We want to add a concrete mixer bucket for skid steer loaders. It's for small builders and fencing crews who work where a truck can't get in. The driver scoops sand and stone off a heap, tips in cement from bags without needing a knife, adds water, mixes while driving, and lets the concrete out on his left, straight into a form or a barrow. A batch is 400 L of wet concrete with stone up to 19 mm. Drivers overfill, so it should take 11 kN of mix. Nothing over 90 mm may drop in, and whatever covers the mouth should take 2 kN anywhere, because people stand on it. If it comes off for cleaning, two people must be able to lift it, so 50 kg at most.

It goes on the ISO 24410 quick-attach: 1140 mm (±3) between the side guides, 420 mm from the top hook's corner to the lower ledge's. The loader gives 60 to 80 L/min at up to 21 MPa through 1/2 inch flat-face couplers, with a 3/8 inch case drain. It must run both ways, and a jam at full pressure mustn't break anything. Keep it under 620 kg empty and 2.1 m across, everything included. The side opening should be at least 150 cm² and work by hand with no more than 160 N, with a full batch behind it. The driver has to be able to set the bucket down on flat ground and drive off without taking anything apart. It lives outdoors, in cement slurry and under a hose, and slurry must stay out of the bearings.

Plan on 300 a year. We're a plate and welding shop with a small machine shop. We have no casting patterns or press dies, and two fitters build each bucket.

**Design reasoning**

**What a batch and a jam ask for**

400 L of concrete is about 960 kg, and the overfilled case is 11 kN, or 1,120 kg. That load hangs on the quick-attach together with the bucket. The worst case for the drive is a stone jamming one paddle while the loader holds full pressure.

Paddles work well at about 1 m/s at the tip. On a 300 mm radius that is some 30 rpm, with several kilonewton-metres behind it.

**A trough that scoops, with paddles across it**

A drum mixes well but can't scoop, so the body is an open trough with a horizontal rotor. A helical ribbon is the alternative to paddles. It needs formed flights of 300 mm radius, and we have no dies for them. Separate paddles are flat plates and can be replaced one at a time.

The trough is 1,216 mm long inside. Its section, struck level with the mouth, is 0.449 m², which gives 546 L gross. The shell is one 5 mm S355 sheet: flat floor, rolled back of 305 mm inside radius, and a 45 degree rear wall. The end plates are 10 mm.

The cutting edge is 15 mm wear steel, 1,260 mm wide, so it cuts ahead of both end plates and their wear strips.

**Eight paddles and a square tube**

The rotor is a 100 x 100 x 8 mm tube with eight 60 mm square arms, turned 30 degrees and staggered round the tube. Each carries a 12 mm wear-steel paddle, 250 mm wide. At 133 mm pitch their sweeps overlap. The tips run 5 mm from the shell and the last paddle 31 mm from the end plate, so a 19 mm stone is either pushed along or passes freely. Slots let a paddle move 2 mm in to suit the shell and 8 mm out for wear.

**Turning it from a loader's oil**

A motor on the rotor's end would be simplest. At 80 L/min and under 40 rpm it needs over 2,000 cm³ a turn, more than common orbital motors offer, and it would stand low beside the heap. A 520 cm³ orbital motor with a 4:1 chain does the same work: 60 to 80 L/min gives 29 to 38 rpm.

Ideal torque at 21 MPa is 520 cm³ x 21 MPa / 2π = 1,740 N m, or 6,950 N m at the rotor in a stall. After losses I take 5,700 N m as the working figure.

The 40-tooth wheel has a pitch radius of 202 mm, so the chain pulls 28 kN, and 34 kN in a stall. A duplex 20A-2 chain breaks at 174 kN, five times the stall pull. Ten teeth on the pinion keep the wheel small, at the price of a 5 per cent speed ripple.

The motor sits above the trough, inboard of a tower on the drive plate. Outboard of the chain it would reach some 290 mm beyond the guard and break the 2.1 m limit.

**Holding the tower and the chain's tension**

The chain runs 113 mm outside the drive plate, so its pull bends the tower by about 3.3 kN m, or 4.1 kN m in a stall. Plain 10 mm plate would yield at the tower's foot, so two 8 mm gussets carry the moment into the top plate, whose front edge is folded down 90 mm as a beam.

The motor's 15 mm plate slides 22 mm up. That takes up about 40 mm of chain, 2 per cent of its length. Four M12 class 10.9 bolts clamp it, and two M16 screws lift it and back up the clamp.

**Keeping slurry from the bearings**

Each end has a rubber wiper, two lip seals facing the mix, a grease space, a third seal, then a drain ahead of the bearing. The stub shafts are 42CrMo4 with a hardened 80 mm seal track. Squares join them to the rotor, and a cross bolt holds each stub, so the rotor lifts out. The idle stub slides about 4 mm each way in its socket, which absorbs the length errors of welded parts. Self-aligning flange bearings absorb the angular ones.

**Letting concrete out on the left**

The outlet is a sector low in the rear of the left end plate. Rolled back 50 degrees, it is the lowest point. A straight slide would need the hand to overcome all the friction, which I estimate at 275 to 320 N. A gate that swings about the rotor's axis on a 500 mm lever brings that to 125 to 145 N.

The gasket isn't squeezed, or the gate would stick. The gate has 0.8 mm of play, and a 12 mm rubber lip is pressed on it by the mix.

A folded 3 mm chute hangs from a yoke that can swing 25 degrees. When the bucket is set down, the ground pushes the chute up.

**A cover that opens bags**

Fifteen 45 x 6 mm bars on edge leave gaps of 80 mm. Two of them have saw teeth for the bags. Four 28 mm rods tie them together. With 2 kN at the end of the middle bar, the nearest rod takes about three quarters of it. A 25 mm rod would reach some 300 MPa, against 345 MPa yield. That's too little margin under a standing person, so the rods are 28 mm: 300 x (25/28)³ = 214 MPa.

**How 300 a year are made**

Nearly all plate is laser cut, with folds and rolls of one thickness each, and MIG welded in jigs. Nearly all cut holes are at least a plate thickness wide, and threads are tapped afterwards. Wear plate is welded warm. The rotor's sockets are milled in line after welding, since heat moves them. Stubs, hubs and pinions are turned and milled from bar, and seal housings are turned and drilled. The body is painted after welding, with threads and clamping faces masked.

Motor, bearings, seals, chain, hoses, couplers, grease nipples and fasteners are bought.

**Order of assembly**

Weld and paint the body, rotor, grate, guard, gate and chute. Fit the seal covers, then lower the rotor through the mouth. Glue the gasket on and fit the gate. Push the stubs in from outside and bolt them across, then add wipers, seal housings, yoke and bearings. Set the paddles. Fit the motor plate, motor, sprockets and chain, tension the chain and clamp the plate. Grate, guard, chute and hoses come last.

**Check against the brief**

- 400 L wet: open, met only if the loader rolls the bucket back at least 62 degrees. The section below the front edge is then 0.352 m², or 428 L, and the rotor takes some 23 L of it, which leaves 405 L, full to the brim. Better is about 73 degrees. There the open water hole in the top plate limits a wet batch to an estimated 456 L with the rotor in. At 50 degrees only some 315 L stays below the front edge, so a full batch has to start running out from a steeper roll-back.
- 11 kN in the trough: to be tested under weights. Four ribs take it to the mount, two of them close to the end plates.
- Mount: to be tested. It is drawn at 1,140 and 420 mm, and the first welded one is to be tried on a gauge or loader.
- Oil and both directions: met, 29 to 38 rpm, with the couplers asked for.
- Jam at full pressure: to be tested. An arm's root reaches about 220 MPa, but the pinion's key sees some 390 MPa of bearing pressure, which may bruise a plain one. So the key is of quenched and tempered 42CrMo4, which yields above 700 MPa, and so is the pinion, whose keyway takes the same pressure and whose thicker bar still yields above 500 MPa. Clamp friction is about 30 kN against a 34 kN pull, so the lifting screws must share the load. Two things must be worked out before release: the stress in the gusseted tower at 4.1 kN m, and whether the motor's maker allows 34 kN of side load on the shaft. If not, the pinion needs an outboard bearing.
- Under 620 kg: to be weighed. The estimate is 505 to 560 kg without the lid, valve and outlet guard, so those three may weigh 60 kg at most.
- 2.1 m across: met as drawn, 1,885 mm with the chute level. Open for the outlet guard.
- Opening of 150 cm²: met inside the gasket's lip, 173 cm², but open until the outlet guard is drawn.
- 160 N by hand: to be tested. The 125 to 145 N estimate assumes grit.
- Nothing over 90 mm: met, 80 mm.
- 2 kN on the cover: met by calculation for the grate, with 214 MPa in the nearest rod against 345 MPa yield. Open for the lid, which people will stand on when it's shut.
- Lifted by two: met for the grate, 41 kg against 50 kg.
- Scooping off a heap through the bars, and bags without a knife: to be tested.
- Setting down: the chute should swing up to about 21 of its 25 degrees. To be tested.
- Slurry out of the bearings: to be tested over a season.
- 300 a year, two fitters to a bucket: not shown. The welding and fitting hours have to be worked out.

An 80 mm gap and an open outlet don't keep a hand from the rotor, so the oil must be shut off before anyone reaches in. I count keeping hands out as missed. The mouth needs a lid that takes 2 kN anywhere, opens clear of the heap, the motor and the loader, and has a valve that stops the rotor while it's open, so the bucket must be loaded with the rotor still. The outlet needs a guard that keeps hands out, lets the gate and chute swing, leaves 150 cm² free and stays within the 2.1 m. For the lid, the hinge, the supports and the valve's place have to be worked out, and for the outlet, a guard that 19 mm stone doesn't clog.

Some other weak spots stay open. Thin water may weep at the gate until mortar closes the gap, and a trial with a wet batch must show whether the gasket needs a stiffer lip. The third seal is held only by its press fit, so the grease gun must be worked slowly. It needs a retaining ring, which isn't in the model yet. The chain guard stands 163 mm beyond the cutting edge, so the bucket can't scoop tight against a wall on the right. Do your crews need to?

The model that follows doesn't yet have the lid, valve and outlet guard, and can't be released without them. How far do the loaders you have in mind roll this bucket back?

design.py (build123d, millimetres) builds the pieces and their assembly, and ends with product, the parts list, where each made piece names the folder of its shop programs. Its other words: bodies: what moves as one, the first standing still; joins: how the copies of a body hold; joints: a tree, each at 0 in the pose drawn; after: joints that move first; holds_by: the pair that keeps a setting, or hand, or load; stops: copies that meet at the end of a range; couples: gears, screws, belts and cables; order: each copy with the way it comes from, and how far; show: about six seconds of the product at work; stands: false if it is held, hung or bolted down; mounted: what a wall, door or bench holds; comes_out: pulls right out; part_of: the larger machine; digs: goes into the ground; yearly: how many are made in a year; spec: the ratings, loads, sizes and flows of such a product. Part 1 of 2:

FILE: design.py
"""Side-discharge concrete mixer bucket for a skid steer loader, hydraulic chain drive."""
from math import acos, asin, atan2, cos, degrees, hypot, pi, radians, sin, sqrt, tan

from build123d import *


# Trough. Profiles are (forward, up) from the rotor's axis; angles run from forward over the top.
AXIS_Z = 421.8
HALF, END_T, END_R = 608, 10, 325
OUTSIDE = HALF + END_T
SHELL_R, SHELL_T, BEND_R = 310, 5, 12
FLOOR_Y, WALL_ANGLE, WALL_L, LAP_AT = 440, 45, 100, 75
TOP_AT, TOP_SLOPE, TOP_L = 276, 3, 392
TOP_FLANGE = 90  # the beam that holds the tower against the chain's pull
WATER_D, WATER_X, WATER_AT = 50, -480, 280
MOUTH_Y, MOUTH_LEAN, KNEE_Z = 422, 8, 410  # above the wear strip
REAR_ANGLE, END_TOP, TOWER_TOP = 54.5, 425, 669
LOBE_R, LOBE_FROM, LOBE_TO = 348, 186, 248
LIFT_HOLE, LIFT_D = (-60, 418), 38
EDGE_Y, EDGE_W, EDGE_T, EDGE_L = 385, 105, 15, 1260
EDGE_BEVEL, LAND = 35, 1
WEAR_Y, WEAR_W, WEAR_H, WEAR_RAKE = 407, 64, 315, 22
STUB_HOLE = 130
GUSSET_T, GUSSET_L, GUSSET_W, GUSSET_TOE, GUSSET_H, GUSSET_KNEE, GUSSET_LEAN = 8, 295, (84, 40), 32, 222, 144, 22
REAR_GUSSET_Y = 50
FRONT_GUSSET_Y = 342

# Quick-attach mount: the width and the height from ledge to lip are those of ISO 24410
MOUNT_W, MOUNT_ANGLE, MOUNT_FOOT, MOUNT_T = 1140, 35, (-394.3, 174.4), 8
PAD_W, PAD_L, GUIDE_H = 342, 420, 35
LIP_ANGLE, LIP_W = 45, 52
LEDGE_ANGLE, LEDGE_W, LEDGE_R = 55, 82, 18
LATCH_L, LATCH_UP, LATCH_OUT = 100, 24, 40
RIB_X, RIB_TIP, RIB_BELLY = (242, 564), 218, (-366, 10)
LIP_GUSSET_X, LIP_GUSSET_TOP = (270, 514), ((-35, 473), (31, 473))
STOP_NOSE, STOP_AT, STOP_TAB, TAB_PLAY = (-148, 392), (168, 256), (-42, -8), 0.4

# Rotor. Along the stubs, z runs outward from an end plate's outer face.
TUBE, TUBE_WALL, TUBE_HALF = 100, 8, 513
SOCKET, SOCKET_L, SQUARE, SQUARE_R, SQUARE_PLAY, CROSS_AT = 120, 70, 62, 12, 0.1, 25  # the stubs' squares drive the rotor
FLOAT, FLOAT_HOLE = 5, 25  # the idle stub slides in its socket, which takes up the weldments' lengths
ARMS, ARM_PITCH, ARM, ARM_L, ARM_TWIST, ARM_HOLES = 8, 133, 60, 220, 30, (158, 198)
PADDLE_W, PADDLE_T, PADDLE_ROOT, TIP_GAP, PADDLE_SET = 250, 12, 175, 5, (-2, 8)  # slots: in to fit the shell, out for wear
SHAFT_D, SHAFT_FIT, TRACK_D, LEAD_IN, STUB_FILLET, HEX_AF, HEX_R, HEX_PLAY, END_TAP = 70, 0.03, 80, (2.25, 4), 1, 60, 6, 0.1, 26

# Seals and bearings
HOUSING_D, HOUSING_T, NECK_D, SPIGOT_L, SPIGOT_PLAY, GREASE_D = 220, 44, 202, 5, 0.4, 90
SEAL_D, SEAL_W, WIPER_D, WIPER_T, WIPER_GRIP, COVER_T, COVER_GAP = 100, 7, 128, 6, 1, 15, 15
DRAIN_D, DRAIN_Z, DRAIN_R, NIPPLE_Z, NIPPLE_TAP = 10, 25, 58, 16.5, 10
NIPPLE_L = 38  # its head stands out past the gate's ring, where a grease gun fits on it
BEARING_D, BEARING_PCD, BEARING_FOOT, BEARING_H, REGISTER_D, REGISTER_L = 215, 177, 18, 40, 150, 14  # piloted flange unit UCFC214
RING_D, RING_Z, COLLAR_AT, SET_SCREWS = 87, (-13.2, 61.4), 49.4, (0, 120)

# Drive
MOTOR_Y, MOTOR_Z = 215, 560
TRAVEL, SLACK = 22, 5  # the motor goes up to tension the chain, down to join it
BRACKET_W, BRACKET_T, BRACKET_FOOT, BRACKET_TOP, BRACKET_LIP, BRACKET_WING = 234, 8, -70, 183, 68, 28
CLAMP_Y, CLAMP_Z, DRAW_X, DRAW_Y = 100, (-38, 62), 43, 30
SLIDE_T, SLIDE_W, SLIDE_FOOT, SLIDE_SHOULDER, SLIDE_TOP = 15, 238, -82, 85, 142
LUG_W, LUG_L, LUG_T, LUG_Z = 42, 106, 15, 118
MOTOR_L, MOTOR_SQUARE, MOTOR_FLANGE_T, MOTOR_PCD, PILOT_D, NOSE_D, NOSE_L = 218, 110, 21, 160, 125, 100, 95
MOTOR_SHAFT_D, MOTOR_SHAFT_L, KEY, KEYWAY_TO = 45, 82, (14, 9, 70), 26.3  # key DIN 6885
PORTS, DRAIN_PORT = ((155, -23), (191, 23)), (151, -75, -8)
PITCH, ROW_PITCH, CHAIN_INSIDE, ROLLER_D, SEAT_R, ADDENDUM = 31.75, 35.76, 18.9, 19.05, 9.7, 8  # duplex chain ISO 606 20A-2
TOOTH_W, WHEEL_T, TIP_W, RELIEF_ANGLE = 17.5, 16, 9.5, 30  # the teeth's side relief is a straight chamfer
SMALL_TEETH, LARGE_TEETH, RUN_LINKS = 10, 40, 18
SMALL_HUB_D, HUB_FILLET, HUB_D, HUB_SEAT_D, HUB_RECESS_D, HUB_END = 65, 2, 138, 120, 100, 151
RETAINER_T, LARGE_RETAINER_D, SMALL_RETAINER_D = 8, 90, 60
GUARD_R, GUARD_TOP_R, GUARD_SPAN, GUARD_T, GUARD_FROM, GUARD_TO = 230, 100, 610, 3, 29, 172
TAB_AT, TAB_L, TAB_FROM, SCREW_PITCH, SCREW_AT, TAB_HOLE, TAB_CORNER = 235, 412, 5, 160, 32, 11, 8
STRIP_L, STRIP_W, STRIP_T = 400, 2 * SCREW_AT, 8

# Gate
OUTLET_ANGLE, OUTLET_R, OUTLET_SPAN, OUTLET_CORNER = 220, (150, 303), 40, 20
GASKET_T, GASKET_LIP, GASKET_LAND = 4, 12, 18  # the lip stands into the outlet, and the mix presses it on the gate
GATE_T, GATE_PLAY, GATE_R, GATE_SPAN, GATE_RING, GATE_SWING, GATE_BEVEL, GATE_LAND = 6, 0.8, 322, 54, 130, 45, 15, 2
LEVER_ANGLE, LEVER_L, LEVER_W, HANDLE_D, HANDLE_L, SLOT_ANGLE, SLOT_R, SLOT_W = 170, 500, 60, 20, 100, 180, 180, 14
KEEPER_X, KEEPER_L, KEEPER_T, KEEPER_GAP, KEEPER_SCREW, KEEPER_ANGLE, KEEPER_R = (-15, 25), 50, 16, 2, 14, -22, 250

# Chute
CHUTE_T, CHUTE_W, CHUTE_H, CHUTE_FLARE, CHUTE_SLOPE = 3, 184, 58, 30, 10
CHUTE_FLOOR, CHUTE_RIM, CHUTE_CORNER, CHUTE_RANGE = (-436, 189), (-366, 220), 15, (-86.7, 14.3)
PIVOT, PIVOT_H, BOSS_D = (444, 37), 28, 30
STOP_X, STOP_W, STOP_T, STOP_KNEE, STOP_FOOT, STOP_H, STOP_RAKE = 146, 38, 4, 68, 34, 58, 28
STRAP_W, STRAP_T, STRAP_HOLES, STRAP_LEAN = 32, 6, (320, 360), 6
YOKE_W, YOKE_T, YOKE_R, YOKE_RING, YOKE_EARS, YOKE_H, RING_PLAY = 268, 6, 10, (270, 230, 70), (10, 150), 58, 0.5
YOKE_SWING, PIN_D, PIN_L, PIN_R, PIN_ANGLE = 25, 20, 50, 152, 255  # the ground swings the chute up when the bucket is set down

# Grate
GRATE_AT, BARS, BAR_L, BAR_W, BAR_T, GRATE_PLAY = (355, -50), 15, 590, 45, 6, 2.5
RODS, ROD_PITCH, ROD_D, ROD_PLAY, GRATE_BOLT = 4, 175, 28, 0.25, 130
DOG_D, DOG_L, DOG_SCREW_L = 12, 8, 25  # the grate bolts are dog-point screws, DIN 561 M16
REST_AT, REST_W, REST_L, NOTCH = 175, 30, 40, 12
SPLITTERS, SPIKES, SPIKE_PITCH, SPIKE_H, SPIKE_BEVEL = (4, 10), 8, 50, 30, 25

# Hoses: the working lines in their sleeves; the case drain's sleeve and fittings are DRAIN_SIZE of these
HOSE_D, HOSE_BORE, FERRULE_D, FERRULE_L, HOSE_GRIP, DRAIN_SIZE, DRAIN_BORE = 32, 16, 38, 42, 30, 0.75, 9.5
ELBOW_H, ELBOW_L, ADAPTER_H, STEM_H, COUPLER_L = 51, 98, 12, 55, 150
FEMALE_NOSE, MALE_NOSE, DRAIN_NOSE = 30, 24.5, 19.7  # the male tips are those of ISO 16028, sizes 12.5 and 10
PORT_THREAD, DRAIN_THREAD = (26.4, 1.814, 14), (13.2, 1.337, 10)  # G3/4 and G1/4, ISO 228
COUPLERS = ((402, 54, 20), (392, -15, 59), (446, 10, 16))  # on the mount: across, up its face, off it
HOSE_RUNS = (
    ((179, 181, 651), (-79, 77, 600), (-209, -45, 521), (-304, -121, 444), (-344, -228, 337), (-301, -322, 261), (-150, -405, 208), (100, -381, 214)),
    ((97, 200, 657), (-150, 94, 604), (-284, -23, 531), (-354, -138, 443), (-369, -248, 356), (-304, -367, 265), (-130, -493, 243), (120, -505, 241)),
    ((421, 127, 671), (345, 85, 704), (192, 57, 677), (-80, 5, 611), (-215, -77, 536), (-294, -167, 449),
     (-314, -270, 356), (-273, -357, 288), (-142, -436, 228), (115, -412, 215)),
)

M8, M10, M12, M16 = 9, 11, 13.5, 17.5  # clearance holes
WASHER, SPRING_WASHER = {8: 1.6, 12: 2.5, 16: 3}, (13, 29, 3)
NUT_SIZES = {8: (13, 5.3), 10: (16, 6.4), 12: (18, 7.5), 16: (24, 10)}  # across flats, bolt head height
LOCK_NUTS = {10: (8.4, 11.4, 1.5), 12: (10.8, 14.4, 1.75), 16: (14.8, 19.6, 2)}  # ISO 7040: thread, height, pitch
ON_BASE = (Align.CENTER, Align.CENTER, Align.MIN)


def polar(r, angle):
    return Vector(r * cos(radians(angle)), r * sin(radians(angle)))


def wall(along, out=0):
    """A point on the shell's sloping rear wall."""
    return polar(SHELL_R + out, WALL_ANGLE + 90) + polar(along, WALL_ANGLE)


def pad(up, out=0):
    """A point on the mount's face."""
    return Vector(MOUNT_FOOT) + polar(up, MOUNT_ANGLE) + polar(out, MOUNT_ANGLE + 90)


def lip(along, out=0):
    """A point on the underside of the mount's top lip, from the pads' top edge."""
    return pad(PAD_L) + polar(along, MOUNT_ANGLE - LIP_ANGLE) + polar(out, MOUNT_ANGLE - LIP_ANGLE + 90)


def top(y):
    """The point of the top plate's upper face at y."""
    corner = wall(TOP_AT, SHELL_T)
    return Vector(y, corner.Y - (y - corner.X) * tan(radians(TOP_SLOPE)))


def mouth(z):
    return Vector(MOUTH_Y - z * tan(radians(MOUTH_LEAN)), z)


def pitch_radius(teeth):
    return PITCH / 2 / sin(pi / teeth)


CHAIN_ANGLE = degrees(atan2(MOTOR_Z, MOTOR_Y))
GUARD_TAPER = degrees(asin((GUARD_R - GUARD_TOP_R) / GUARD_SPAN))
LIP_BACK = (lip(0) - wall(0, SHELL_T)).dot(polar(1, WALL_ANGLE + 90)) / sin(radians(WALL_ANGLE - MOUNT_ANGLE + LIP_ANGLE))
PAD_HEEL = Vector(-MOUNT_T * tan(radians(LEDGE_ANGLE / 2)), -MOUNT_T)
SOCKET_AT = TUBE_HALF - OUTSIDE
TRACK_Z = SOCKET_AT + SOCKET_L + FLOAT, HOUSING_T + RING_Z[0]
RING_END = HOUSING_T + RING_Z[1]
HEX_AT, DRIVE_TO, IDLE_TO = RING_END - 2, HUB_END - 1, RING_END - 1  # the end bolts clamp each bearing's ring on its stub's shoulder
REGISTER_AT = HOUSING_T - REGISTER_L - 2
SEALS_AT = SEAL_W - SPIGOT_L, -SPIGOT_L, REGISTER_AT - SEAL_W
GATE_STEP, YOKE_STEP = GASKET_T + GATE_T + GATE_PLAY, YOKE_T + 2 * RING_PLAY
YOKE_AT = HOUSING_T - YOKE_T - RING_PLAY
SMALL_L = MOTOR_SHAFT_L
CHAIN_AT = NOSE_L + 2 + SMALL_L / 2 - END_T - SLIDE_T
ROWS = -ROW_PITCH / 2, ROW_PITCH / 2
HUB_AT, WHEEL_BORE = CHAIN_AT - (ROW_PITCH + WHEEL_T) / 2, HUB_SEAT_D + 0.4
BAR_PITCH = (2 * (HALF - GRATE_PLAY) - BAR_T) / (BARS - 1)
ROD_L = 2 * HALF - BAR_T
BOSS_L = (YOKE_W - CHUTE_W) / 2 - PIVOT_H * tan(radians(CHUTE_FLARE))
EAR_HOLES = [Vector(PIVOT) + polar(hole, 180 - STRAP_LEAN) for hole in STRAP_HOLES]
GRATE_BOLTS = [polar(GRATE_AT[0], MOUTH_LEAN) + polar(GRATE_AT[1] + way * GRATE_BOLT, MOUTH_LEAN + 90) for way in (-1, 1)]
CLAMP_BOLTS = [(way * CLAMP_Y, z) for way in (-1, 1) for z in CLAMP_Z]
BEARING_BOLTS = [polar(BEARING_PCD / 2, 45 + 90 * k) for k in range(4)]
MOTOR_BOLTS = [polar(MOTOR_PCD / 2, 45 + 90 * k) for k in range(4)]
KEEPERS = [Rot(0, 0, KEEPER_ANGLE) * Pos(GATE_R, 0), Rot(0, 0, GATE_SPAN / 2) * Pos(KEEPER_R, 0) * Rot(0, 0, 90)]  # on the rim and the leading edge
KEEPER_HOLES = [(KEEPER_SCREW, way * KEEPER_SCREW) for way in (-1, 1)]
KEEPER_SCREWS = [(keeper * Pos(*at)).position for keeper in KEEPERS for at in KEEPER_HOLES]
STRIP_SCREWS = [k * SCREW_PITCH for k in (-1, 0, 1)]


def across(x, at=(0, 0), turn=0):
    """A frame whose z runs along the rotor's axis and whose x and y are a profile's."""
    return BUCKET * Pos(x, *tuple(Vector(at))[:2]) * Rot(turn, 0, 0) * Plane.YZ.location


def facing(at, angle, x=0):
    """A frame whose x runs along the rotor's axis and whose y rises at angle from a profile's point."""
    return BUCKET * Pos(x, *tuple(Vector(at))[:2]) * Rot(angle, 0, 0)


BUCKET = Pos(0, 0, AXIS_Z) * Rot(0, 0, -90)  # x along the rotor toward the drive, y forward
FLIP = Rot(180, 0, 0)
MOUNT = facing(MOUNT_FOOT, MOUNT_ANGLE)
TOP_LIP = facing(lip(0), MOUNT_ANGLE - LIP_ANGLE)
DRIVE_END = across(OUTSIDE, turn=OUTLET_ANGLE)
GATE_END = across(-OUTSIDE, turn=OUTLET_ANGLE) * FLIP
ENDS = (DRIVE_END, GATE_END)
BEARINGS = [end * Pos(0, 0, HOUSING_T) for end in ENDS]
GRATE_FRAME = across(0, turn=MOUTH_LEAN) * Pos(*GRATE_AT)
ROTOR = across(0, turn=OUTLET_ANGLE)
CHAIN = across(OUTSIDE, turn=CHAIN_ANGLE)
BRACKET = across(OUTSIDE, (MOTOR_Y, MOTOR_Z))
MOTOR = BRACKET * Pos(0, 0, -END_T - SLIDE_T)
PINION = MOTOR * Rot(0, 0, CHAIN_ANGLE) * Pos(0, 0, NOSE_L + 2)
HINGE = GATE_END * Pos(PIVOT[0], 0, PIVOT[1])
CHUTE = HINGE * Plane((0, 0, 0), (0, 0, -1), (-1, 0, 0)).location * Rot(0, -CHUTE_SLOPE, 0) * Pos(0, 0, -PIVOT_H)
FLANK = Pos(0, CHUTE_W / 2) * Rot(90 - CHUTE_FLARE, 0, 0)
NIPPLE = Pos(0, HOUSING_D / 2, NIPPLE_Z) * Rot(-90, 0, 0)  # a grease gun reaches it through the gap behind the guard
WING_NUT = GATE_END * Pos(polar(SLOT_R, SLOT_ANGLE))
ARM_SIDES = [1 if k < ARMS / 2 else -1 for k in range(ARMS)]  # each paddle lies on the face of its arm that looks to the nearer end
ARM_FRAMES = [ROTOR * Rot(0, 0, 90 * k) * Pos(TUBE / 2, 0, (k - (ARMS - 1) / 2) * ARM_PITCH + side * (ARM + PADDLE_T) / 2 * sin(radians(ARM_TWIST)))
              * Plane((0, 0, 0), (0, 0, -1), (1, 0, 0)).location * Rot(0, 0, ARM_TWIST + 90 - 90 * side) for k, side in enumerate(ARM_SIDES)]
STRIPS = [Rot(0, 0, way * (90 - GUARD_TAPER)) * Pos(GUARD_R, -way * TAB_AT) * Plane((0, 0, 0), (0, 1, 0), (1, 0, 0)).location for way in (1, -1)]
CHUTE_SIDES = [CHUTE * Pos(0, 0, PIVOT_H) * Rot(0, 0, turn) * Rot(-90, 0, 0) * Pos(0, 0, YOKE_W / 2) for turn in (0, 180)]
ADAPTERS = [BUCKET * Pos(HALF - SLIDE_T - back, MOTOR_Y + y, MOTOR_Z + MOTOR_SQUARE / 2) for back, y in PORTS]
ELBOWS = [place * Pos(0, 0, ADAPTER_H) for place in ADAPTERS]
STEM = BUCKET * Pos(HALF - SLIDE_T - DRAIN_PORT[0], MOTOR_Y + DRAIN_PORT[1], MOTOR_Z + DRAIN_PORT[2])
PLUGS = [MOUNT * Pos(*at) * Rot(0, 90, 0) * Rot(0, 0, turn) for at, turn in zip(COUPLERS, (170, -112, -152))]


def sector(radii, middle, span):
    with BuildSketch(mode=Mode.PRIVATE) as face:
        with BuildLine():
            inner, outer = (CenterArc((0, 0), r, middle - span / 2, span) for r in radii)
            Line(inner @ 0, outer @ 0)
            Line(inner @ 1, outer @ 1)
        make_face()
    return face.sketch


def folded(points, radius, thickness):
    """The section of a bent sheet whose outer face runs through points, turning left."""
    outer = [Vector(p) for p in points]
    left = [(b - a).normalized().rotate(Axis.Z, 90) for a, b in zip(outer, outer[1:])]
    inner = [p + (m + n) * (thickness / (1 + m.dot(n))) for p, m, n in zip(outer, left[:1] + left, left + left[-1:])]
    with BuildSketch(mode=Mode.PRIVATE) as face:
        Polygon(*outer, *inner[::-1], align=None)
        for line, r in ((outer, radius + thickness), (inner, radius)):
            fillet(face.vertices().filter_by(lambda v: Vector(v) in line[1:-1]), r)
    return face.sketch


def bend_length(angle, radius, thickness):
    return radians(angle) * (radius + (0.38 if radius <= thickness else 0.43 if radius <= 3 * thickness else 0.5) * thickness)


def fold(blank, angle, radius, thickness):
    """A flat blank, bent up from y = 0 on."""
    hinge, zone = Axis((0, 0, thickness + radius), (1, 0, 0)), bend_length(angle, radius, thickness)
    with BuildPart(mode=Mode.PRIVATE) as piece:
        extrude(blank.split(Plane.XZ), thickness, dir=(0, 0, 1))
        revolve(piece.faces().sort_by(Axis.Y)[-1], hinge, angle)
        add(extrude((Pos(0, -zone) * blank).split(Plane.ZX), thickness, dir=(0, 0, 1), mode=Mode.PRIVATE).rotate(hinge, angle))
    return piece.part


def holes(places, diameter):
    with Locations(*places):
        Circle(diameter / 2, mode=Mode.SUBTRACT)


def arc_slot(radius, start, swing, width, pin):
    """Its ends meet the pin at start and at start + swing."""
    short = degrees((width - pin - 0.2) / 2 / radius)
    SlotArc(Edge.make_circle(radius, start_angle=start + short, end_angle=start + swing - short), width, mode=Mode.SUBTRACT)


# ---- Trough

def make_shell():
    corner = (-SHELL_R / tan(radians(WALL_ANGLE / 2)), -SHELL_R)
    with BuildPart() as shell:
        add(folded([wall(WALL_L), corner, (FLOOR_Y, -SHELL_R)], SHELL_R - SHELL_T, SHELL_T).faces())
        extrude(amount=HALF, both=True)
    return shell.part


def make_top_plate():
    corner = wall(TOP_AT, SHELL_T)
    front = corner + polar(TOP_L, -TOP_SLOPE)
    water = corner + polar(WATER_AT, -TOP_SLOPE)
    with BuildPart() as plate:
        add(folded([front + polar(TOP_FLANGE, -TOP_SLOPE - 90), front, corner, wall(LAP_AT, SHELL_T)], BEND_R, SHELL_T).faces())
        extrude(amount=HALF, both=True)
        with Locations(Plane((water.X, water.Y, WATER_X), z_dir=polar(1, 90 - TOP_SLOPE))):
            Hole(WATER_D / 2, 2 * SHELL_T)
    return plate.part


def end_outline(height, corner):
    start = polar(END_R, REAR_ANGLE + 90)
    rear = start + polar((height - start.Y) / sin(radians(REAR_ANGLE)), REAR_ANGLE)
    front = [mouth(height)] if height == END_TOP else [(mouth(KNEE_Z).X, height), mouth(KNEE_Z)]
    with BuildSketch(mode=Mode.PRIVATE) as outline:
        with BuildLine():
            Polyline(start, rear, *front, mouth(-SHELL_R), (EDGE_Y, -SHELL_R), (EDGE_Y, -END_R), (0, -END_R))
            RadiusArc((0, -END_R), polar(END_R, LOBE_TO + 2), END_R)
            Line(polar(END_R, LOBE_TO + 2), polar(LOBE_R, LOBE_TO))
            RadiusArc(polar(LOBE_R, LOBE_TO), polar(LOBE_R, LOBE_FROM), LOBE_R)
            Line(polar(LOBE_R, LOBE_FROM), polar(END_R, LOBE_FROM - 3))
            RadiusArc(polar(END_R, LOBE_FROM - 3), start, END_R)
        make_face()
        fillet(outline.vertices().group_by(Axis.Y)[-1], corner)
        Circle(STUB_HOLE / 2, mode=Mode.SUBTRACT)
        holes([at.rotate(Axis.Z, OUTLET_ANGLE) for at in BEARING_BOLTS], M16)
        holes(GRATE_BOLTS, 16)
    return outline.sketch

def nose_window():
    """Lets the motor's nose and its clamp bolts through, about the motor's axis."""
    with BuildSketch(mode=Mode.PRIVATE) as window:
        with Locations((0, (TRAVEL - SLACK) / 2)):
            SlotCenterToCenter(TRAVEL + SLACK, NOSE_D + 6, rotation=90)
        with Locations(*CLAMP_BOLTS):
            Circle(M12 / 2)
    return window.sketch


def make_drive_plate():
    with BuildPart() as plate:
        with BuildSketch():
            add(end_outline(TOWER_TOP, 30))
            holes([LIFT_HOLE], LIFT_D)
            with Locations((MOTOR_Y, MOTOR_Z)):
                add(nose_window(), mode=Mode.SUBTRACT)
        extrude(amount=END_T)
    return plate.part


def outlet(grow=0):
    with BuildSketch(mode=Mode.PRIVATE) as opening:
        add(sector(OUTLET_R, 0, OUTLET_SPAN))
        fillet(opening.vertices(), OUTLET_CORNER)
        offset(amount=grow)
    return opening.sketch


def on_outlet_plate(at):
    """A point of the gate's frame in the plate's profile."""
    return Vector(at.X, -at.Y).rotate(Axis.Z, OUTLET_ANGLE)

def make_outlet_plate():
    with BuildPart() as plate:
        with BuildSketch():
            add(end_outline(END_TOP, 20))
            add(outlet(), rotation=OUTLET_ANGLE, mode=Mode.SUBTRACT)
            holes(map(on_outlet_plate, KEEPER_SCREWS), 8)
            holes([on_outlet_plate(polar(SLOT_R, SLOT_ANGLE))], M12)
        extrude(amount=END_T)
    return plate.part


def make_cutting_edge():
    bevel = (EDGE_T - LAND) / tan(radians(EDGE_BEVEL))
    with BuildPart() as edge:
        with BuildSketch(Plane.YZ):
            Polygon((0, 0), (EDGE_W, 0), (EDGE_W, LAND), (EDGE_W - bevel, EDGE_T), (0, EDGE_T), align=None)
        extrude(amount=EDGE_L / 2, both=True)
    return edge.part


def make_wear_strip():
    with BuildPart() as strip:
        with BuildSketch():
            Polygon((0, 0), (WEAR_W, 0), (WEAR_W - WEAR_RAKE, WEAR_H), (-WEAR_RAKE, WEAR_H), align=None)
        extrude(amount=END_T)
    return strip.part


def gusset_outline():
    """The tower's gussets: x from the drive plate inward, y up from the knee."""
    foot, (knee, head) = -GUSSET_KNEE, GUSSET_W
    with BuildSketch(mode=Mode.PRIVATE) as outline:
        with BuildLine():
            edge = Polyline((knee, -1), (knee, 7), (head, GUSSET_H + foot), (0, GUSSET_H + foot), (0, foot), (GUSSET_L, foot),
                            (GUSSET_L, foot + GUSSET_TOE), (GUSSET_L - 2 * GUSSET_TOE, foot + GUSSET_TOE))
            TangentArc(edge @ 1, edge @ 0, tangent=(-1, 0))
        make_face()
        fillet(outline.vertices().group_by(Axis.X)[-1].sort_by(Axis.Y)[-1], 15)
    return outline.sketch


def make_front_gusset():
    with BuildPart() as gusset:
        with BuildSketch():
            add(gusset_outline())
        extrude(amount=GUSSET_T)
    return gusset.part


def make_rear_gusset():
    """The same blank, its head bent forward to follow the tower's edge."""
    return fold(gusset_outline(), GUSSET_LEAN, BEND_R, GUSSET_T)


# ---- Mount

def make_rib():
    foot, head = pad(12, -MOUNT_T), pad(PAD_L - 15, -MOUNT_T)
    heel = (head - wall(0)).dot(polar(1, WALL_ANGLE))
    tip = polar(SHELL_R, RIB_TIP), polar(SHELL_R + 4, RIB_TIP)
    with BuildPart() as rib:
        with BuildSketch():
            with BuildLine():
                Polyline(foot, head, wall(heel, SHELL_T), wall(LAP_AT - 1, SHELL_T), wall(LAP_AT - 1), wall(0))
                RadiusArc(wall(0), tip[0], -SHELL_R)
                Line(*tip)
                ThreePointArc(tip[1], RIB_BELLY, foot)
            make_face()
        extrude(amount=MOUNT_T)
    return rib.part


def on_ledge(along, out=0):
    """A point on the ledge's upper face, as (up the mount's face, off it)."""
    return polar(along, 180 - LEDGE_ANGLE) + polar(out, 90 - LEDGE_ANGLE)


def make_pad():
    """One half of the mount's face, with the lower ledge folded from it."""
    with BuildPart() as plate:
        with BuildSketch(Plane.YZ):
            add(folded([on_ledge(LEDGE_W, -MOUNT_T), PAD_HEEL, (PAD_L, -MOUNT_T)], LEDGE_R, MOUNT_T))
        extrude(amount=PAD_W / 2, both=True)
        with BuildSketch(Plane.YZ):  # the slot for the loader's latch pin
            Polygon(on_ledge(LATCH_OUT, MOUNT_T), on_ledge(LATCH_OUT, -2 * MOUNT_T), 2 * PAD_HEEL,
                    (LATCH_UP, -2 * MOUNT_T), (LATCH_UP, MOUNT_T), align=None)
        extrude(amount=LATCH_L / 2, both=True, mode=Mode.SUBTRACT)
    return plate.part


def make_side_guide():
    tip = GUIDE_H / sin(radians(LEDGE_ANGLE))
    with BuildPart() as guide:
        with BuildSketch():
            Polygon(PAD_HEEL, (PAD_L + 5, -MOUNT_T), (PAD_L + 5, GUIDE_H - 20), (PAD_L - 15, GUIDE_H),
                    on_ledge(tip), on_ledge(tip, -MOUNT_T), align=None)
        extrude(amount=MOUNT_T)
    return guide.part


def make_top_lip():
    with BuildPart() as bar:
        with Locations((0, -LIP_W)):
            Box(MOUNT_W, LIP_W + LIP_BACK, MOUNT_T, align=(Align.CENTER, Align.MIN, Align.MIN))
        with Locations((0, sum(STOP_TAB) / 2)):  # the slot for the centre stop's tab
            Box(MOUNT_T + TAB_PLAY, STOP_TAB[1] - STOP_TAB[0] + TAB_PLAY, MOUNT_T, align=ON_BASE, mode=Mode.SUBTRACT)
    return bar.part


def make_lip_gusset():
    rear, front = LIP_GUSSET_TOP
    with BuildPart() as gusset:
        with BuildSketch() as outline:
            Polygon(lip(10 - LIP_W, MOUNT_T), lip(LIP_BACK, MOUNT_T), wall(TOP_AT, SHELL_T), top(front[0]), front, rear, align=None)
            fillet(outline.vertices().group_by(Axis.Y)[-1], 10)
        extrude(amount=MOUNT_T)
    return gusset.part


def make_centre_stop():
    with BuildPart() as stop:
        with BuildSketch():
            rear, front = STOP_TAB
            tab = lip(front), lip(front, MOUNT_T - 1), lip(rear, MOUNT_T - 1), lip(rear)
            Polygon(lip(-LIP_W), STOP_NOSE, *(wall(at, SHELL_T) for at in STOP_AT), lip(5), *tab, align=None)
        extrude(amount=MOUNT_T)
    return stop.part


# ---- Rotor

def make_rotor_tube():
    with BuildPart() as tube:
        with BuildSketch():
            RectangleRounded(TUBE, TUBE, 2 * TUBE_WALL)
            RectangleRounded(TUBE - 2 * TUBE_WALL, TUBE - 2 * TUBE_WALL, TUBE_WALL, mode=Mode.SUBTRACT)
        extrude(amount=TUBE_HALF, both=True)
    return tube.part


def square(play=0):
    """The section of a stub's end, or with play that of its socket."""
    return RectangleRounded(SQUARE - SQUARE_PLAY + play, SQUARE - SQUARE_PLAY + play, SQUARE_R - 5 * play, mode=Mode.PRIVATE)


def make_rotor_socket():
    with BuildPart() as socket:
        with BuildSketch():
            Rectangle(SOCKET, SOCKET)
            add(square(SQUARE_PLAY), mode=Mode.SUBTRACT)
        extrude(amount=SOCKET_L)
        with Locations(Plane.YZ * Pos(0, CROSS_AT)):
            Hole(M16 / 2)
    return socket.part


def make_arm():
    with BuildPart() as arm:
        Box(ARM, ARM, ARM_L, align=ON_BASE)
        with BuildSketch(Plane.XZ):
            with Locations(*((0, z) for z in ARM_HOLES)):
                Circle(M16 / 2)
        extrude(amount=ARM, both=True, mode=Mode.SUBTRACT)
    return arm.part


def make_paddle():
    """y runs out from the rotor's axis. The slanted plate's rim keeps TIP_GAP from the shell."""
    def rim(x):
        aside = max(abs(x * sin(radians(ARM_TWIST)) - (ARM / 2 + t) * cos(radians(ARM_TWIST))) for t in (0, PADDLE_T))
        return x, sqrt((SHELL_R - SHELL_T - TIP_GAP) ** 2 - aside ** 2)
    half = PADDLE_W / 2
    with BuildPart() as paddle:
        with BuildSketch() as outline:
            with BuildLine():
                ThreePointArc(rim(-half), rim(0), rim(half))
                Polyline(rim(-half), (-half, PADDLE_ROOT + ARM), (-ARM, PADDLE_ROOT), (ARM, PADDLE_ROOT), (half, PADDLE_ROOT + ARM), rim(half))
            make_face()
            with Locations(*((0, TUBE / 2 + z - sum(PADDLE_SET) / 2) for z in ARM_HOLES)):
                SlotCenterToCenter(PADDLE_SET[1] - PADDLE_SET[0], M16, rotation=90, mode=Mode.SUBTRACT)
        extrude(amount=PADDLE_T)
    return paddle.part


def stub(end, cross_hole):
    """One piece: a square for the rotor, a hardened track for the seals with its lead-in, and the bearing's seat."""
    track, seat = (TRACK_D - SHAFT_FIT) / 2, (SHAFT_D - SHAFT_FIT) / 2
    with BuildPart(mode=Mode.PRIVATE) as shaft:
        with BuildSketch(Plane.XZ) as section:
            Polygon((0, TRACK_Z[0]), (track, TRACK_Z[0]), (track, TRACK_Z[1] - LEAD_IN[1]), (track - LEAD_IN[0], TRACK_Z[1]),
                    (seat, TRACK_Z[1]), (seat, end - 1), (seat - 1, end), (0, end), align=None)
            fillet(section.vertices().sort_by_distance((seat, TRACK_Z[1]))[0], STUB_FILLET)
        revolve(axis=Axis.Z)
        with BuildSketch(Plane.XY.offset(SOCKET_AT)):
            add(square())
        extrude(amount=SOCKET_L + FLOAT)
        fillet(shaft.faces().filter_by(Plane.XY).sort_by(Axis.Z)[1].inner_wires()[0].edges(), STUB_FILLET)
        chamfer(shaft.faces().sort_by(Axis.Z)[0].edges(), 1)
        with Locations(Plane.YZ * Pos(0, SOCKET_AT + CROSS_AT)):
            Hole(cross_hole / 2)
        with Locations((0, 0, end)):
            Hole(6, END_TAP)
            Hole(5.1, END_TAP + 6)
    return shaft.part


def make_idle_stub():
    return stub(IDLE_TO, FLOAT_HOLE)


def drive_hexagon(play=0):
    """The section of the drive stub's outer end, or with play that of the hub's bore."""
    with BuildSketch(mode=Mode.PRIVATE) as section:
        RegularPolygon((HEX_AF - HEX_PLAY + play) / 2, 6, major_radius=False)
        fillet(section.vertices(), HEX_R - 5 * play)
    return section.sketch


def make_drive_stub():
    with BuildPart() as shaft:
        add(stub(DRIVE_TO, M16))
        with BuildSketch(Plane.XY.offset(HEX_AT)):
            Circle(SHAFT_D)
            add(drive_hexagon(), mode=Mode.SUBTRACT)
        extrude(amount=DRIVE_TO - HEX_AT, mode=Mode.SUBTRACT)
        fillet(shaft.faces().filter_by(Plane.XY).sort_by(Axis.Z)[3].inner_wires()[0].edges(), STUB_FILLET)
    return shaft.part


def make_seal_housing():
    """Its spigot sits in the end plate and the bearing's in its register. Two seals face the mix, a third shuts the grease in.
    At the outlet's end the gate turns on one neck and the yoke on the other."""
    spigot, neck, rim, seal = (STUB_HOLE - SPIGOT_PLAY) / 2, NECK_D / 2, HOUSING_D / 2, SEAL_D / 2
    wet, dry, yoke = SEALS_AT[0] + SEAL_W, SEALS_AT[2], HOUSING_T - YOKE_STEP
    with BuildPart() as housing:
        with BuildSketch(Plane.XZ):
            Polygon((seal + 1, -SPIGOT_L), (spigot, -SPIGOT_L), (spigot, 0), (neck, 0), (neck, GATE_STEP), (rim, GATE_STEP), (rim, yoke),
                    (neck, yoke), (neck, HOUSING_T), (REGISTER_D / 2, HOUSING_T), (REGISTER_D / 2, REGISTER_AT), (seal + 1, REGISTER_AT),
                    (seal, REGISTER_AT - 1), (seal, dry), (GREASE_D / 2, dry), (GREASE_D / 2, wet), (seal, wet), (seal, 1 - SPIGOT_L), align=None)
        revolve(axis=Axis.Z)
        with Locations(*BEARING_BOLTS):
            Hole(M16 / 2)
        with Locations(Pos(rim, 0, DRAIN_Z) * Rot(0, 90, 0)):  # lets slurry drop out ahead of the bearing
            Hole(DRAIN_D / 2, rim - DRAIN_R)
            with Locations(Pos(0, 0, DRAIN_R - rim) * FLIP):
                Cone(DRAIN_D / 2, 0, 0.3 * DRAIN_D, align=ON_BASE, mode=Mode.SUBTRACT)
        with Locations(NIPPLE):
            Hole(3.5, rim)
            Hole(4, NIPPLE_TAP)
    return housing.part


def make_seal_cover():
    """Inside the trough: it takes the bearing's bolts and clamps the wiper's rim. Its bore leaves the lip free to lift and pass grease to the mix."""
    with BuildPart() as cover:
        with BuildSketch():
            Circle(BEARING_D / 2)
            Circle(TRACK_D / 2 + COVER_GAP, mode=Mode.SUBTRACT)
            holes(BEARING_BOLTS, 16)
        extrude(amount=COVER_T)
    return cover.part


def make_wiper():
    """Drawn as cut: the cover squeezes its rim to 5 mm, and its bore is stretched on the stub."""
    return make_ring(TRACK_D - 2 * WIPER_GRIP, WIPER_D, WIPER_T)


# ---- Drive

def make_motor_bracket():
    """x forward and y up from the motor's axis, z out from the drive plate."""
    section = folded([(BRACKET_T - BRACKET_LIP, BRACKET_TOP), (BRACKET_T, BRACKET_TOP), (BRACKET_T, BRACKET_FOOT)][::-1], BEND_R, BRACKET_T)
    with BuildPart() as bracket:
        with BuildSketch(Plane.ZY):
            add(section)
        extrude(amount=BRACKET_W / 2, both=True)
        with BuildSketch():
            add(nose_window())
        extrude(amount=BRACKET_T, mode=Mode.SUBTRACT)
        with BuildSketch(Plane.ZX.offset(BRACKET_TOP)):
            for way in (-1, 1):
                Polygon((BRACKET_T - BRACKET_WING, way * BRACKET_W / 2), (BRACKET_T - BRACKET_LIP, way * BRACKET_W / 2),
                        (BRACKET_T - BRACKET_LIP, way * 2 * DRAW_Y), align=None)
            with Locations((-DRAW_X, -DRAW_Y), (-DRAW_X, DRAW_Y)):
                Circle(M16 / 2)
        extrude(amount=BRACKET_T, both=True, mode=Mode.SUBTRACT)
    return bracket.part


def make_motor_plate():
    with BuildPart() as plate:
        with BuildSketch() as outline:
            half = [(SLIDE_W / 2, SLIDE_FOOT), (SLIDE_W / 2, SLIDE_SHOULDER), (LUG_L / 2 + 20, SLIDE_SHOULDER + 10), (LUG_L / 2 + 5, SLIDE_TOP)]
            Polygon(*half, *((-x, y) for x, y in half[::-1]), align=None)
            fillet(outline.vertices(), 8)
            Circle(PILOT_D / 2 + 0.25, mode=Mode.SUBTRACT)
            holes(MOTOR_BOLTS, 12)
            with Locations(*((y, z - (TRAVEL - SLACK) / 2) for y, z in CLAMP_BOLTS)):
                SlotCenterToCenter(TRAVEL + SLACK, M12, rotation=90, mode=Mode.SUBTRACT)
        extrude(amount=SLIDE_T)
    return plate.part


def make_draw_lug():
    reach = DRAW_X - END_T - SLIDE_T
    with BuildPart() as lug:
        with BuildSketch() as outline:
            Rectangle(LUG_L, LUG_W, align=(Align.CENTER, Align.MIN))
            fillet(outline.vertices().group_by(Axis.Y)[-1], 22)
            holes([(-DRAW_Y, reach), (DRAW_Y, reach)], M16)
        extrude(amount=LUG_T)
    return lug.part


def sprocket_outline(teeth):
    """The tooth gap of ISO 606, between its least and its largest form. A roller's seat lies on +x."""
    roller, tip, flank = Vector(pitch_radius(teeth), 0), pitch_radius(teeth) + ADDENDUM, 0.15 * ROLLER_D * (teeth + 2)
    way = polar(1, 180 - (130 - 90 / teeth) / 2)
    seat, centre = roller + way * SEAT_R, roller + way * (SEAT_R + flank)
    crest = polar(tip, degrees(atan2(centre.Y, centre.X) - acos((tip ** 2 + centre.length ** 2 - flank ** 2) / (2 * tip * centre.length))))
    gap = [(crest.X, -crest.Y), (seat.X, -seat.Y), seat, crest]
    with BuildSketch(mode=Mode.PRIVATE) as outline:
        with BuildLine():
            for k in range(teeth):
                a, b, c, d = (Vector(p).rotate(Axis.Z, k * 360 / teeth) for p in gap)
                RadiusArc(a, b, -flank)
                RadiusArc(b, c, SEAT_R)
                RadiusArc(c, d, -flank)
                RadiusArc(d, a.rotate(Axis.Z, 360 / teeth), -tip)
        make_face()
    return outline.sketch


def relief(width):
    """How far a tooth's side chamfer reaches: along the axis, and in from the tip."""
    return (width - TIP_W) / 2, (width - TIP_W) / 2 / tan(radians(RELIEF_ANGLE))


def tooth_row(teeth, width):
    """About z = 0."""
    (side, depth), tip = relief(width), pitch_radius(teeth) + ADDENDUM
    with BuildPart(mode=Mode.PRIVATE) as row:
        with BuildSketch(Plane.XZ):
            Polygon((0, -width / 2), (tip - depth, -width / 2), (tip + depth * TIP_W / 2 / side, 0), (tip - depth, width / 2), (0, width / 2), align=None)
        revolve(axis=Axis.Z)
        extrude(sprocket_outline(teeth), width, both=True, mode=Mode.INTERSECT)
    return row.part


def make_small_sprocket():
    with BuildPart() as sprocket:
        Cylinder(SMALL_HUB_D / 2, SMALL_L, align=ON_BASE)
        with Locations(*((0, 0, SMALL_L / 2 + z) for z in ROWS)):
            add(tooth_row(SMALL_TEETH, TOOTH_W))
        roots = sprocket.edges().filter_by(GeomType.CIRCLE).filter_by(lambda e: abs(e.radius - SMALL_HUB_D / 2) < 0.1).sort_by(Axis.Z)
        fillet([roots[1], roots[-2]], HUB_FILLET)
        Hole(MOTOR_SHAFT_D / 2)
        Box(KEYWAY_TO, KEY[0], SMALL_L, align=(Align.MIN, Align.CENTER, Align.MIN), mode=Mode.SUBTRACT)
    return sprocket.part


def make_large_sprocket():
    """One of the wheel's two rows."""
    with BuildPart() as sprocket:
        add(tooth_row(LARGE_TEETH, WHEEL_T))
        Hole(WHEEL_BORE / 2)
    return sprocket.part


def make_sprocket_hub():
    """Its collar spaces the two rows; its recess reaches over the bearing's ring."""
    with BuildPart() as hub:
        rod(HUB_SEAT_D, HUB_AT, HUB_END)
        rod(HUB_D, HUB_AT + WHEEL_T, HUB_AT + ROW_PITCH)
        rod(HUB_RECESS_D, HUB_AT, RING_END, Mode.SUBTRACT)
        with BuildSketch():
            add(drive_hexagon(HEX_PLAY))
        extrude(amount=HUB_END, mode=Mode.SUBTRACT)
    return hub.part


def make_retainer(diameter):
    with BuildPart() as disc:
        Cylinder(diameter / 2, RETAINER_T, align=ON_BASE)
        Hole(M12 / 2)
    return disc.part


def teardrop(inset=0):
    big, small, turn = GUARD_R - inset, GUARD_TOP_R - inset, 90 - GUARD_TAPER
    with BuildSketch(mode=Mode.PRIVATE) as outline:
        with BuildLine():
            foot = CenterArc((0, 0), big, turn, 360 - 2 * turn)
            head = CenterArc((GUARD_SPAN, 0), small, -turn, 2 * turn)
            Line(foot @ 1, head @ 0)
            Line(head @ 1, foot @ 0)
        make_face()
    return outline.sketch


def make_guard_band():
    with BuildPart() as band:
        with BuildSketch(Plane.XY.offset(GUARD_FROM)):
            add(teardrop())
            add(teardrop(GUARD_T), mode=Mode.SUBTRACT)
        extrude(amount=GUARD_TO - GUARD_FROM)
        for side in STRIPS:
            with BuildSketch(side) as tab:
                with Locations((0, TAB_FROM)):
                    Rectangle(TAB_L, GUARD_FROM - TAB_FROM, align=(Align.CENTER, Align.MIN))
                fillet(tab.vertices().group_by(Axis.Y)[0], TAB_CORNER)
            extrude(amount=-GUARD_T)
            with Locations(*(side * Pos(x, SCREW_AT) for x in STRIP_SCREWS)):
                Hole(TAB_HOLE / 2, 2 * GUARD_T)
    return band.part


def make_guard_face():
    with BuildPart() as face:
        add(teardrop().faces())
        extrude(amount=GUARD_T)
    return face.part


def make_guard_strip():
    with BuildPart() as strip:
        with BuildSketch():
            Rectangle(STRIP_L, STRIP_W, align=(Align.CENTER, Align.MIN))
            holes([(x, SCREW_AT) for x in STRIP_SCREWS], 8)
        extrude(amount=STRIP_T)
    return strip.part

# ---- Gate. x points at the outlet, z out from the end plate.

def gate_outline():
    with BuildSketch(mode=Mode.PRIVATE) as outline:
        Circle(GATE_RING)
        add(sector((NECK_D / 2, GATE_R), 0, GATE_SPAN))
        add(sector((NECK_D / 2, SLOT_R + 25), (LEVER_ANGLE + SLOT_ANGLE + GATE_SWING + 10) / 2, SLOT_ANGLE + GATE_SWING + 10 - LEVER_ANGLE))
        with PolarLocations(LEVER_L / 2, 1, LEVER_ANGLE):
            SlotCenterToCenter(LEVER_L, LEVER_W)
        fillet(outline.vertices().filter_by(lambda v: hypot(v.X, v.Y) < LEVER_L), 5)
        Circle(NECK_D / 2 + RING_PLAY, mode=Mode.SUBTRACT)
        arc_slot(SLOT_R, SLOT_ANGLE, GATE_SWING, SLOT_W, 12)
    return outline.sketch

def make_gate():
    """The leading edge is bevelled on both faces: it cuts the flow, lays the gasket's lip down and wedges under its keeper."""
    side = (GATE_T - GATE_LAND) / 2
    with BuildPart() as gate:
        add(gate_outline().faces())
        extrude(amount=GATE_T)
        with BuildSketch(Rot(0, 0, GATE_SPAN / 2) * Plane.YZ.offset(OUTLET_R[0]).location):
            for face, edge in ((0, side), (GATE_T, GATE_T - side)):
                Polygon((0, face), (0, edge), (-side / tan(radians(GATE_BEVEL)), face), align=None)
        extrude(amount=GATE_R, dir=polar(1, GATE_SPAN / 2), mode=Mode.SUBTRACT)
    return gate.part


def make_gate_gasket():
    with BuildPart() as gasket:
        with BuildSketch():
            add(outlet(GASKET_LAND))
            add(outlet(-GASKET_LIP), mode=Mode.SUBTRACT)
        extrude(amount=GASKET_T)
    return gasket.part


def make_gate_handle():
    with BuildPart() as handle:
        Cylinder(HANDLE_D / 2, HANDLE_L, align=ON_BASE)
        chamfer(handle.edges().sort_by(Axis.Z)[-1], 2)
    return handle.part


def make_gate_keeper():
    """x runs out from the gate's edge. The two keepers stand beside the stream and hold the gate on its gasket."""
    with BuildPart() as keeper:
        with BuildSketch(Plane.XZ):
            lip_end, back = KEEPER_X
            Polygon((KEEPER_GAP, 0), (back, 0), (back, KEEPER_T), (lip_end, KEEPER_T), (lip_end, GATE_STEP), (KEEPER_GAP, GATE_STEP), align=None)
        extrude(amount=KEEPER_L / 2, both=True)
        with Locations(*KEEPER_HOLES):
            Hole(M8 / 2)
    return keeper.part


# ---- Chute. x runs toward the bucket, z up from the floor's underside.

def make_chute():
    slant, root = CHUTE_H / cos(radians(CHUTE_FLARE)), 2 * CHUTE_T
    with BuildPart() as chute:
        with BuildSketch(Plane.YZ.offset(CHUTE_FLOOR[0])):
            add(folded([(0, 0), (CHUTE_W / 2, 0), Vector(CHUTE_W / 2, 0) + polar(root, 90 - CHUTE_FLARE)], CHUTE_T, CHUTE_T))
        extrude(amount=CHUTE_FLOOR[1] - CHUTE_FLOOR[0])
        with BuildSketch(FLANK) as side:
            Polygon((CHUTE_FLOOR[0], root), (CHUTE_FLOOR[1], root), (CHUTE_RIM[1], slant), (CHUTE_RIM[0], slant), align=None)
            fillet(side.vertices().group_by(Axis.Y)[-1], CHUTE_CORNER)
        extrude(amount=CHUTE_T)
        mirror(about=Plane.XZ)
    return chute.part


def make_chute_boss():
    """z runs out to the face that the strap is clamped on."""
    with BuildPart() as boss:
        with BuildSketch():
            Circle(BOSS_D / 2)
            Circle(6, mode=Mode.SUBTRACT)
        extrude(amount=-2 * BOSS_L)
        split(bisect_by=Plane((0, 0, -BOSS_L), z_dir=(0, sin(radians(CHUTE_FLARE)), cos(radians(CHUTE_FLARE)))))
    return boss.part


def make_chute_stop(hand):
    """Welded on the chute's side; its tip meets the shell when the chute is let right down."""
    rake = hand * tan(radians(STOP_RAKE))
    middle = [(-STOP_FOOT * rake, -STOP_FOOT), (0, -1), (0, 4), (STOP_H * rake, STOP_H)]
    with BuildSketch() as blank:
        Polygon(*((x + STOP_W / 2, y) for x, y in middle), *((x - STOP_W / 2, y) for x, y in middle[::-1]), align=None)
    return fold(blank.sketch, CHUTE_FLARE, STOP_T, STOP_T)


def make_strap():
    with BuildPart() as strap:
        with BuildSketch():
            SlotCenterPoint((STRAP_HOLES[1] / 2, 0), (0, 0), STRAP_W)
            holes([(0, 0)], 12.5)
            holes([(x, 0) for x in STRAP_HOLES], M10)
        extrude(amount=STRAP_T)
    return strap.part


def make_yoke():
    """It turns on the seal housing; its weight keeps the slot's end on the stop pin."""
    half = YOKE_W / 2
    with BuildPart() as yoke:
        with BuildSketch(Plane.YZ.offset(YOKE_EARS[0])):
            add(folded([(-half, YOKE_H), (-half, 0), (half, 0), (half, YOKE_H)], YOKE_R, YOKE_T))
        extrude(amount=YOKE_EARS[1] - YOKE_EARS[0])
        with BuildSketch():
            RectangleRounded(*YOKE_RING)
            add(sector((NECK_D / 2, PIN_R + PIN_D + 5), PIN_ANGLE - YOKE_SWING / 2, YOKE_SWING + PIN_D))
            arc_slot(PIN_R, PIN_ANGLE - YOKE_SWING, YOKE_SWING, PIN_D + 3, PIN_D)
        extrude(amount=YOKE_T)
        Hole(NECK_D / 2 + RING_PLAY)
        with Locations(*(Plane.XZ * Pos(at.X, at.Y - YOKE_AT) for at in EAR_HOLES)):
            Hole(M10 / 2)
    return yoke.part


def make_stop_pin():
    with BuildPart() as pin:
        Cylinder(PIN_D / 2, PIN_L, align=ON_BASE)
    return pin.part


# ---- Grate. x points out of the mouth, y along the bars.

def bar_outline():
    with BuildSketch(mode=Mode.PRIVATE) as outline:
        RectangleRounded(BAR_W, BAR_L, 5)
        with GridLocations(0, ROD_PITCH, 1, RODS):
            Circle(ROD_D / 2 + ROD_PLAY, mode=Mode.SUBTRACT)
    return outline.sketch


def make_grate_bar():
    with BuildPart() as bar:
        add(bar_outline().faces())
        extrude(amount=BAR_T)
    return bar.part


def make_grate_end():
    """Its notches hang on the rests, which brings its holes before the bolts."""
    with BuildPart() as bar:
        with BuildSketch():
            add(bar_outline())
            holes([(0, -GRATE_BOLT), (0, GRATE_BOLT)], DOG_D + 1)
            with Locations(*((-BAR_W / 2, way * REST_AT + REST_W / 2) for way in (-1, 1))):
                Rectangle(2 * NOTCH, REST_W + 3, align=(Align.CENTER, Align.MAX), mode=Mode.SUBTRACT)
        extrude(amount=BAR_T)
    return bar.part


def make_grate_rest():
    with BuildPart() as rest:
        Box(REST_L, REST_W, END_T, align=(Align.MAX, Align.CENTER, Align.CENTER))
    return rest.part


def make_bag_splitter():
    crest = BAR_W / 2 + SPIKE_H
    with BuildPart() as bar:
        with BuildSketch():
            add(bar_outline())
            with GridLocations(0, SPIKE_PITCH, 1, SPIKES):
                Polygon((BAR_W / 2, 3 - SPIKE_PITCH / 2), (crest, -2), (crest, 2), (BAR_W / 2, SPIKE_PITCH / 2 - 3), align=None)
        extrude(amount=BAR_T)
        split(bisect_by=Plane((crest, 0, LAND), z_dir=(sin(radians(SPIKE_BEVEL)), 0, cos(radians(SPIKE_BEVEL)))), keep=Keep.BOTTOM)
    return bar.part


def make_grate_rod():
    with BuildPart() as rod:
        Cylinder(ROD_D / 2, ROD_L)
    return rod.part


# ---- Bought parts

def hexagon(flats, z, height):
    with BuildSketch(Plane.XY.offset(z), mode=Mode.PRIVATE) as face:
        RegularPolygon(flats / 2, 6, major_radius=False)
    extrude(face.sketch, height)


def rod(diameter, z0, z1, mode=Mode.ADD):
    with Locations((0, 0, z0)):
        Cylinder(diameter / 2, z1 - z0, align=ON_BASE, mode=mode)


def make_bolt(d, length):
    flats, head = NUT_SIZES[d]
    with BuildPart() as bolt:
        hexagon(flats, 0, head)
        rod(d, -length, 0)
    return bolt.part


def make_lock_nut(d):
    flats, (height, collar, _) = NUT_SIZES[d][0], LOCK_NUTS[d]
    with BuildPart() as nut:
        hexagon(flats, 0, height)
        with Locations((0, 0, height)):
            Cone(0.47 * flats, 0.4 * flats, collar - height, align=ON_BASE)
        Hole(d / 2)
    return nut.part


def make_ring(bore, outside, width):
    with BuildPart() as ring:
        rod(outside, 0, width)
        Hole(bore / 2)
    return ring.part


def make_set_screw():
    with BuildPart() as screw:
        rod(12, -12, 0)
    return screw.part


def make_grate_bolt():
    """z runs out from the shoulder behind its dog."""
    with BuildPart() as screw:
        rod(DOG_D, -DOG_L, 0)
        rod(16, 0, DOG_SCREW_L - DOG_L)
        hexagon(18, DOG_SCREW_L - DOG_L, 11)
    return screw.part


def make_wing_nut():
    with BuildPart() as nut:
        Cone(12, 9.6, 15.6, align=ON_BASE)
        with BuildSketch(Plane.XZ):
            Polygon((9, 5.5), (30, 27.6), (20.4, 31.2), (8, 15.6), align=None)
            mirror(about=Plane.YZ)
        extrude(amount=2.4, both=True)
        Hole(6)
    return nut.part


def make_nipple():
    with BuildPart() as nipple:
        rod(8, -6, 0)
        hexagon(9, 0, 4)
        rod(6.5, 4, NIPPLE_L)
    return nipple.part


def make_key():
    with BuildPart() as key:
        with BuildSketch(Plane.YZ.offset(MOTOR_SHAFT_D / 2 - 5.5)):
            with Locations((0, MOTOR_SHAFT_L / 2)):
                SlotOverall(KEY[2], KEY[0], rotation=90)
        extrude(amount=KEY[1])
    return key.part


def make_bearing_housing():
    with BuildPart() as housing:
        with BuildSketch():
            Circle(BEARING_D / 2)
            holes(BEARING_BOLTS, 19)
        extrude(amount=BEARING_FOOT)
        rod(REGISTER_D - 0.06, -REGISTER_L, 0)
        rod(140, 0, BEARING_H)
        chamfer(housing.edges().sort_by(Axis.Z)[-1], 8)
        Hole(RING_D / 2 + 0.05)
    return housing.part


def make_bearing_ring():
    with BuildPart() as ring:
        rod(RING_D, *RING_Z)
        Hole(SHAFT_D / 2)
        chamfer(ring.faces().sort_by(Axis.Z)[0].inner_wires()[0].edges(), STUB_FILLET)
        with Locations(*(Rot(0, 0, turn) * Pos(RING_D / 2, 0, COLLAR_AT) * Rot(0, 90, 0) for turn in SET_SCREWS)):
            Hole(6, RING_D / 4)
    return ring.part


def make_motor():
    """x forward, y up, z along the shaft from the flange's face."""
    with BuildPart() as motor:
        with BuildSketch():
            RectangleRounded(145, 145, 16)
            holes(MOTOR_BOLTS, M12)
        extrude(amount=-MOTOR_FLANGE_T)
        rod(PILOT_D, 0, 8)
        rod(NOSE_D, 0, NOSE_L)
        rod(106, -130, 0)
        rod(118, -120, -60)
        with BuildSketch(Plane.XY.offset(-MOTOR_L)):
            RectangleRounded(MOTOR_SQUARE, MOTOR_SQUARE, 14)
        extrude(amount=MOTOR_L - 125)
        chamfer(motor.faces().sort_by(Axis.Z)[0].edges(), 6)
        back, y, z = DRAIN_PORT
        with Locations((y + 7, z - 24, -back - 4)):
            Box(44, 48, 60)
        with Locations(Plane((y - 15, z - 36, -back - 16), z_dir=(-1, 0, 0))):  # the block's socket plug
            CounterBoreHole(3, 8, 1, 6)
        rod(55.1, 0, NOSE_L, Mode.SUBTRACT)
        with Locations(*(Plane((y, MOTOR_SQUARE / 2, -back), z_dir=(0, 1, 0)) for back, y in PORTS)):
            Hole(PORT_THREAD[0] / 2, PORT_THREAD[2] + 4)
            Hole(HOSE_BORE / 2, MOTOR_SQUARE / 2)
        with Locations((0, 0, -(PORTS[0][0] + PORTS[1][0]) / 2)):
            Cylinder(38, 56, mode=Mode.SUBTRACT)
        with Locations(Plane((DRAIN_PORT[1], z, -DRAIN_PORT[0]), z_dir=(0, 1, 0))):
            Hole(DRAIN_THREAD[0] / 2, DRAIN_THREAD[2] + 4)
    return motor.part
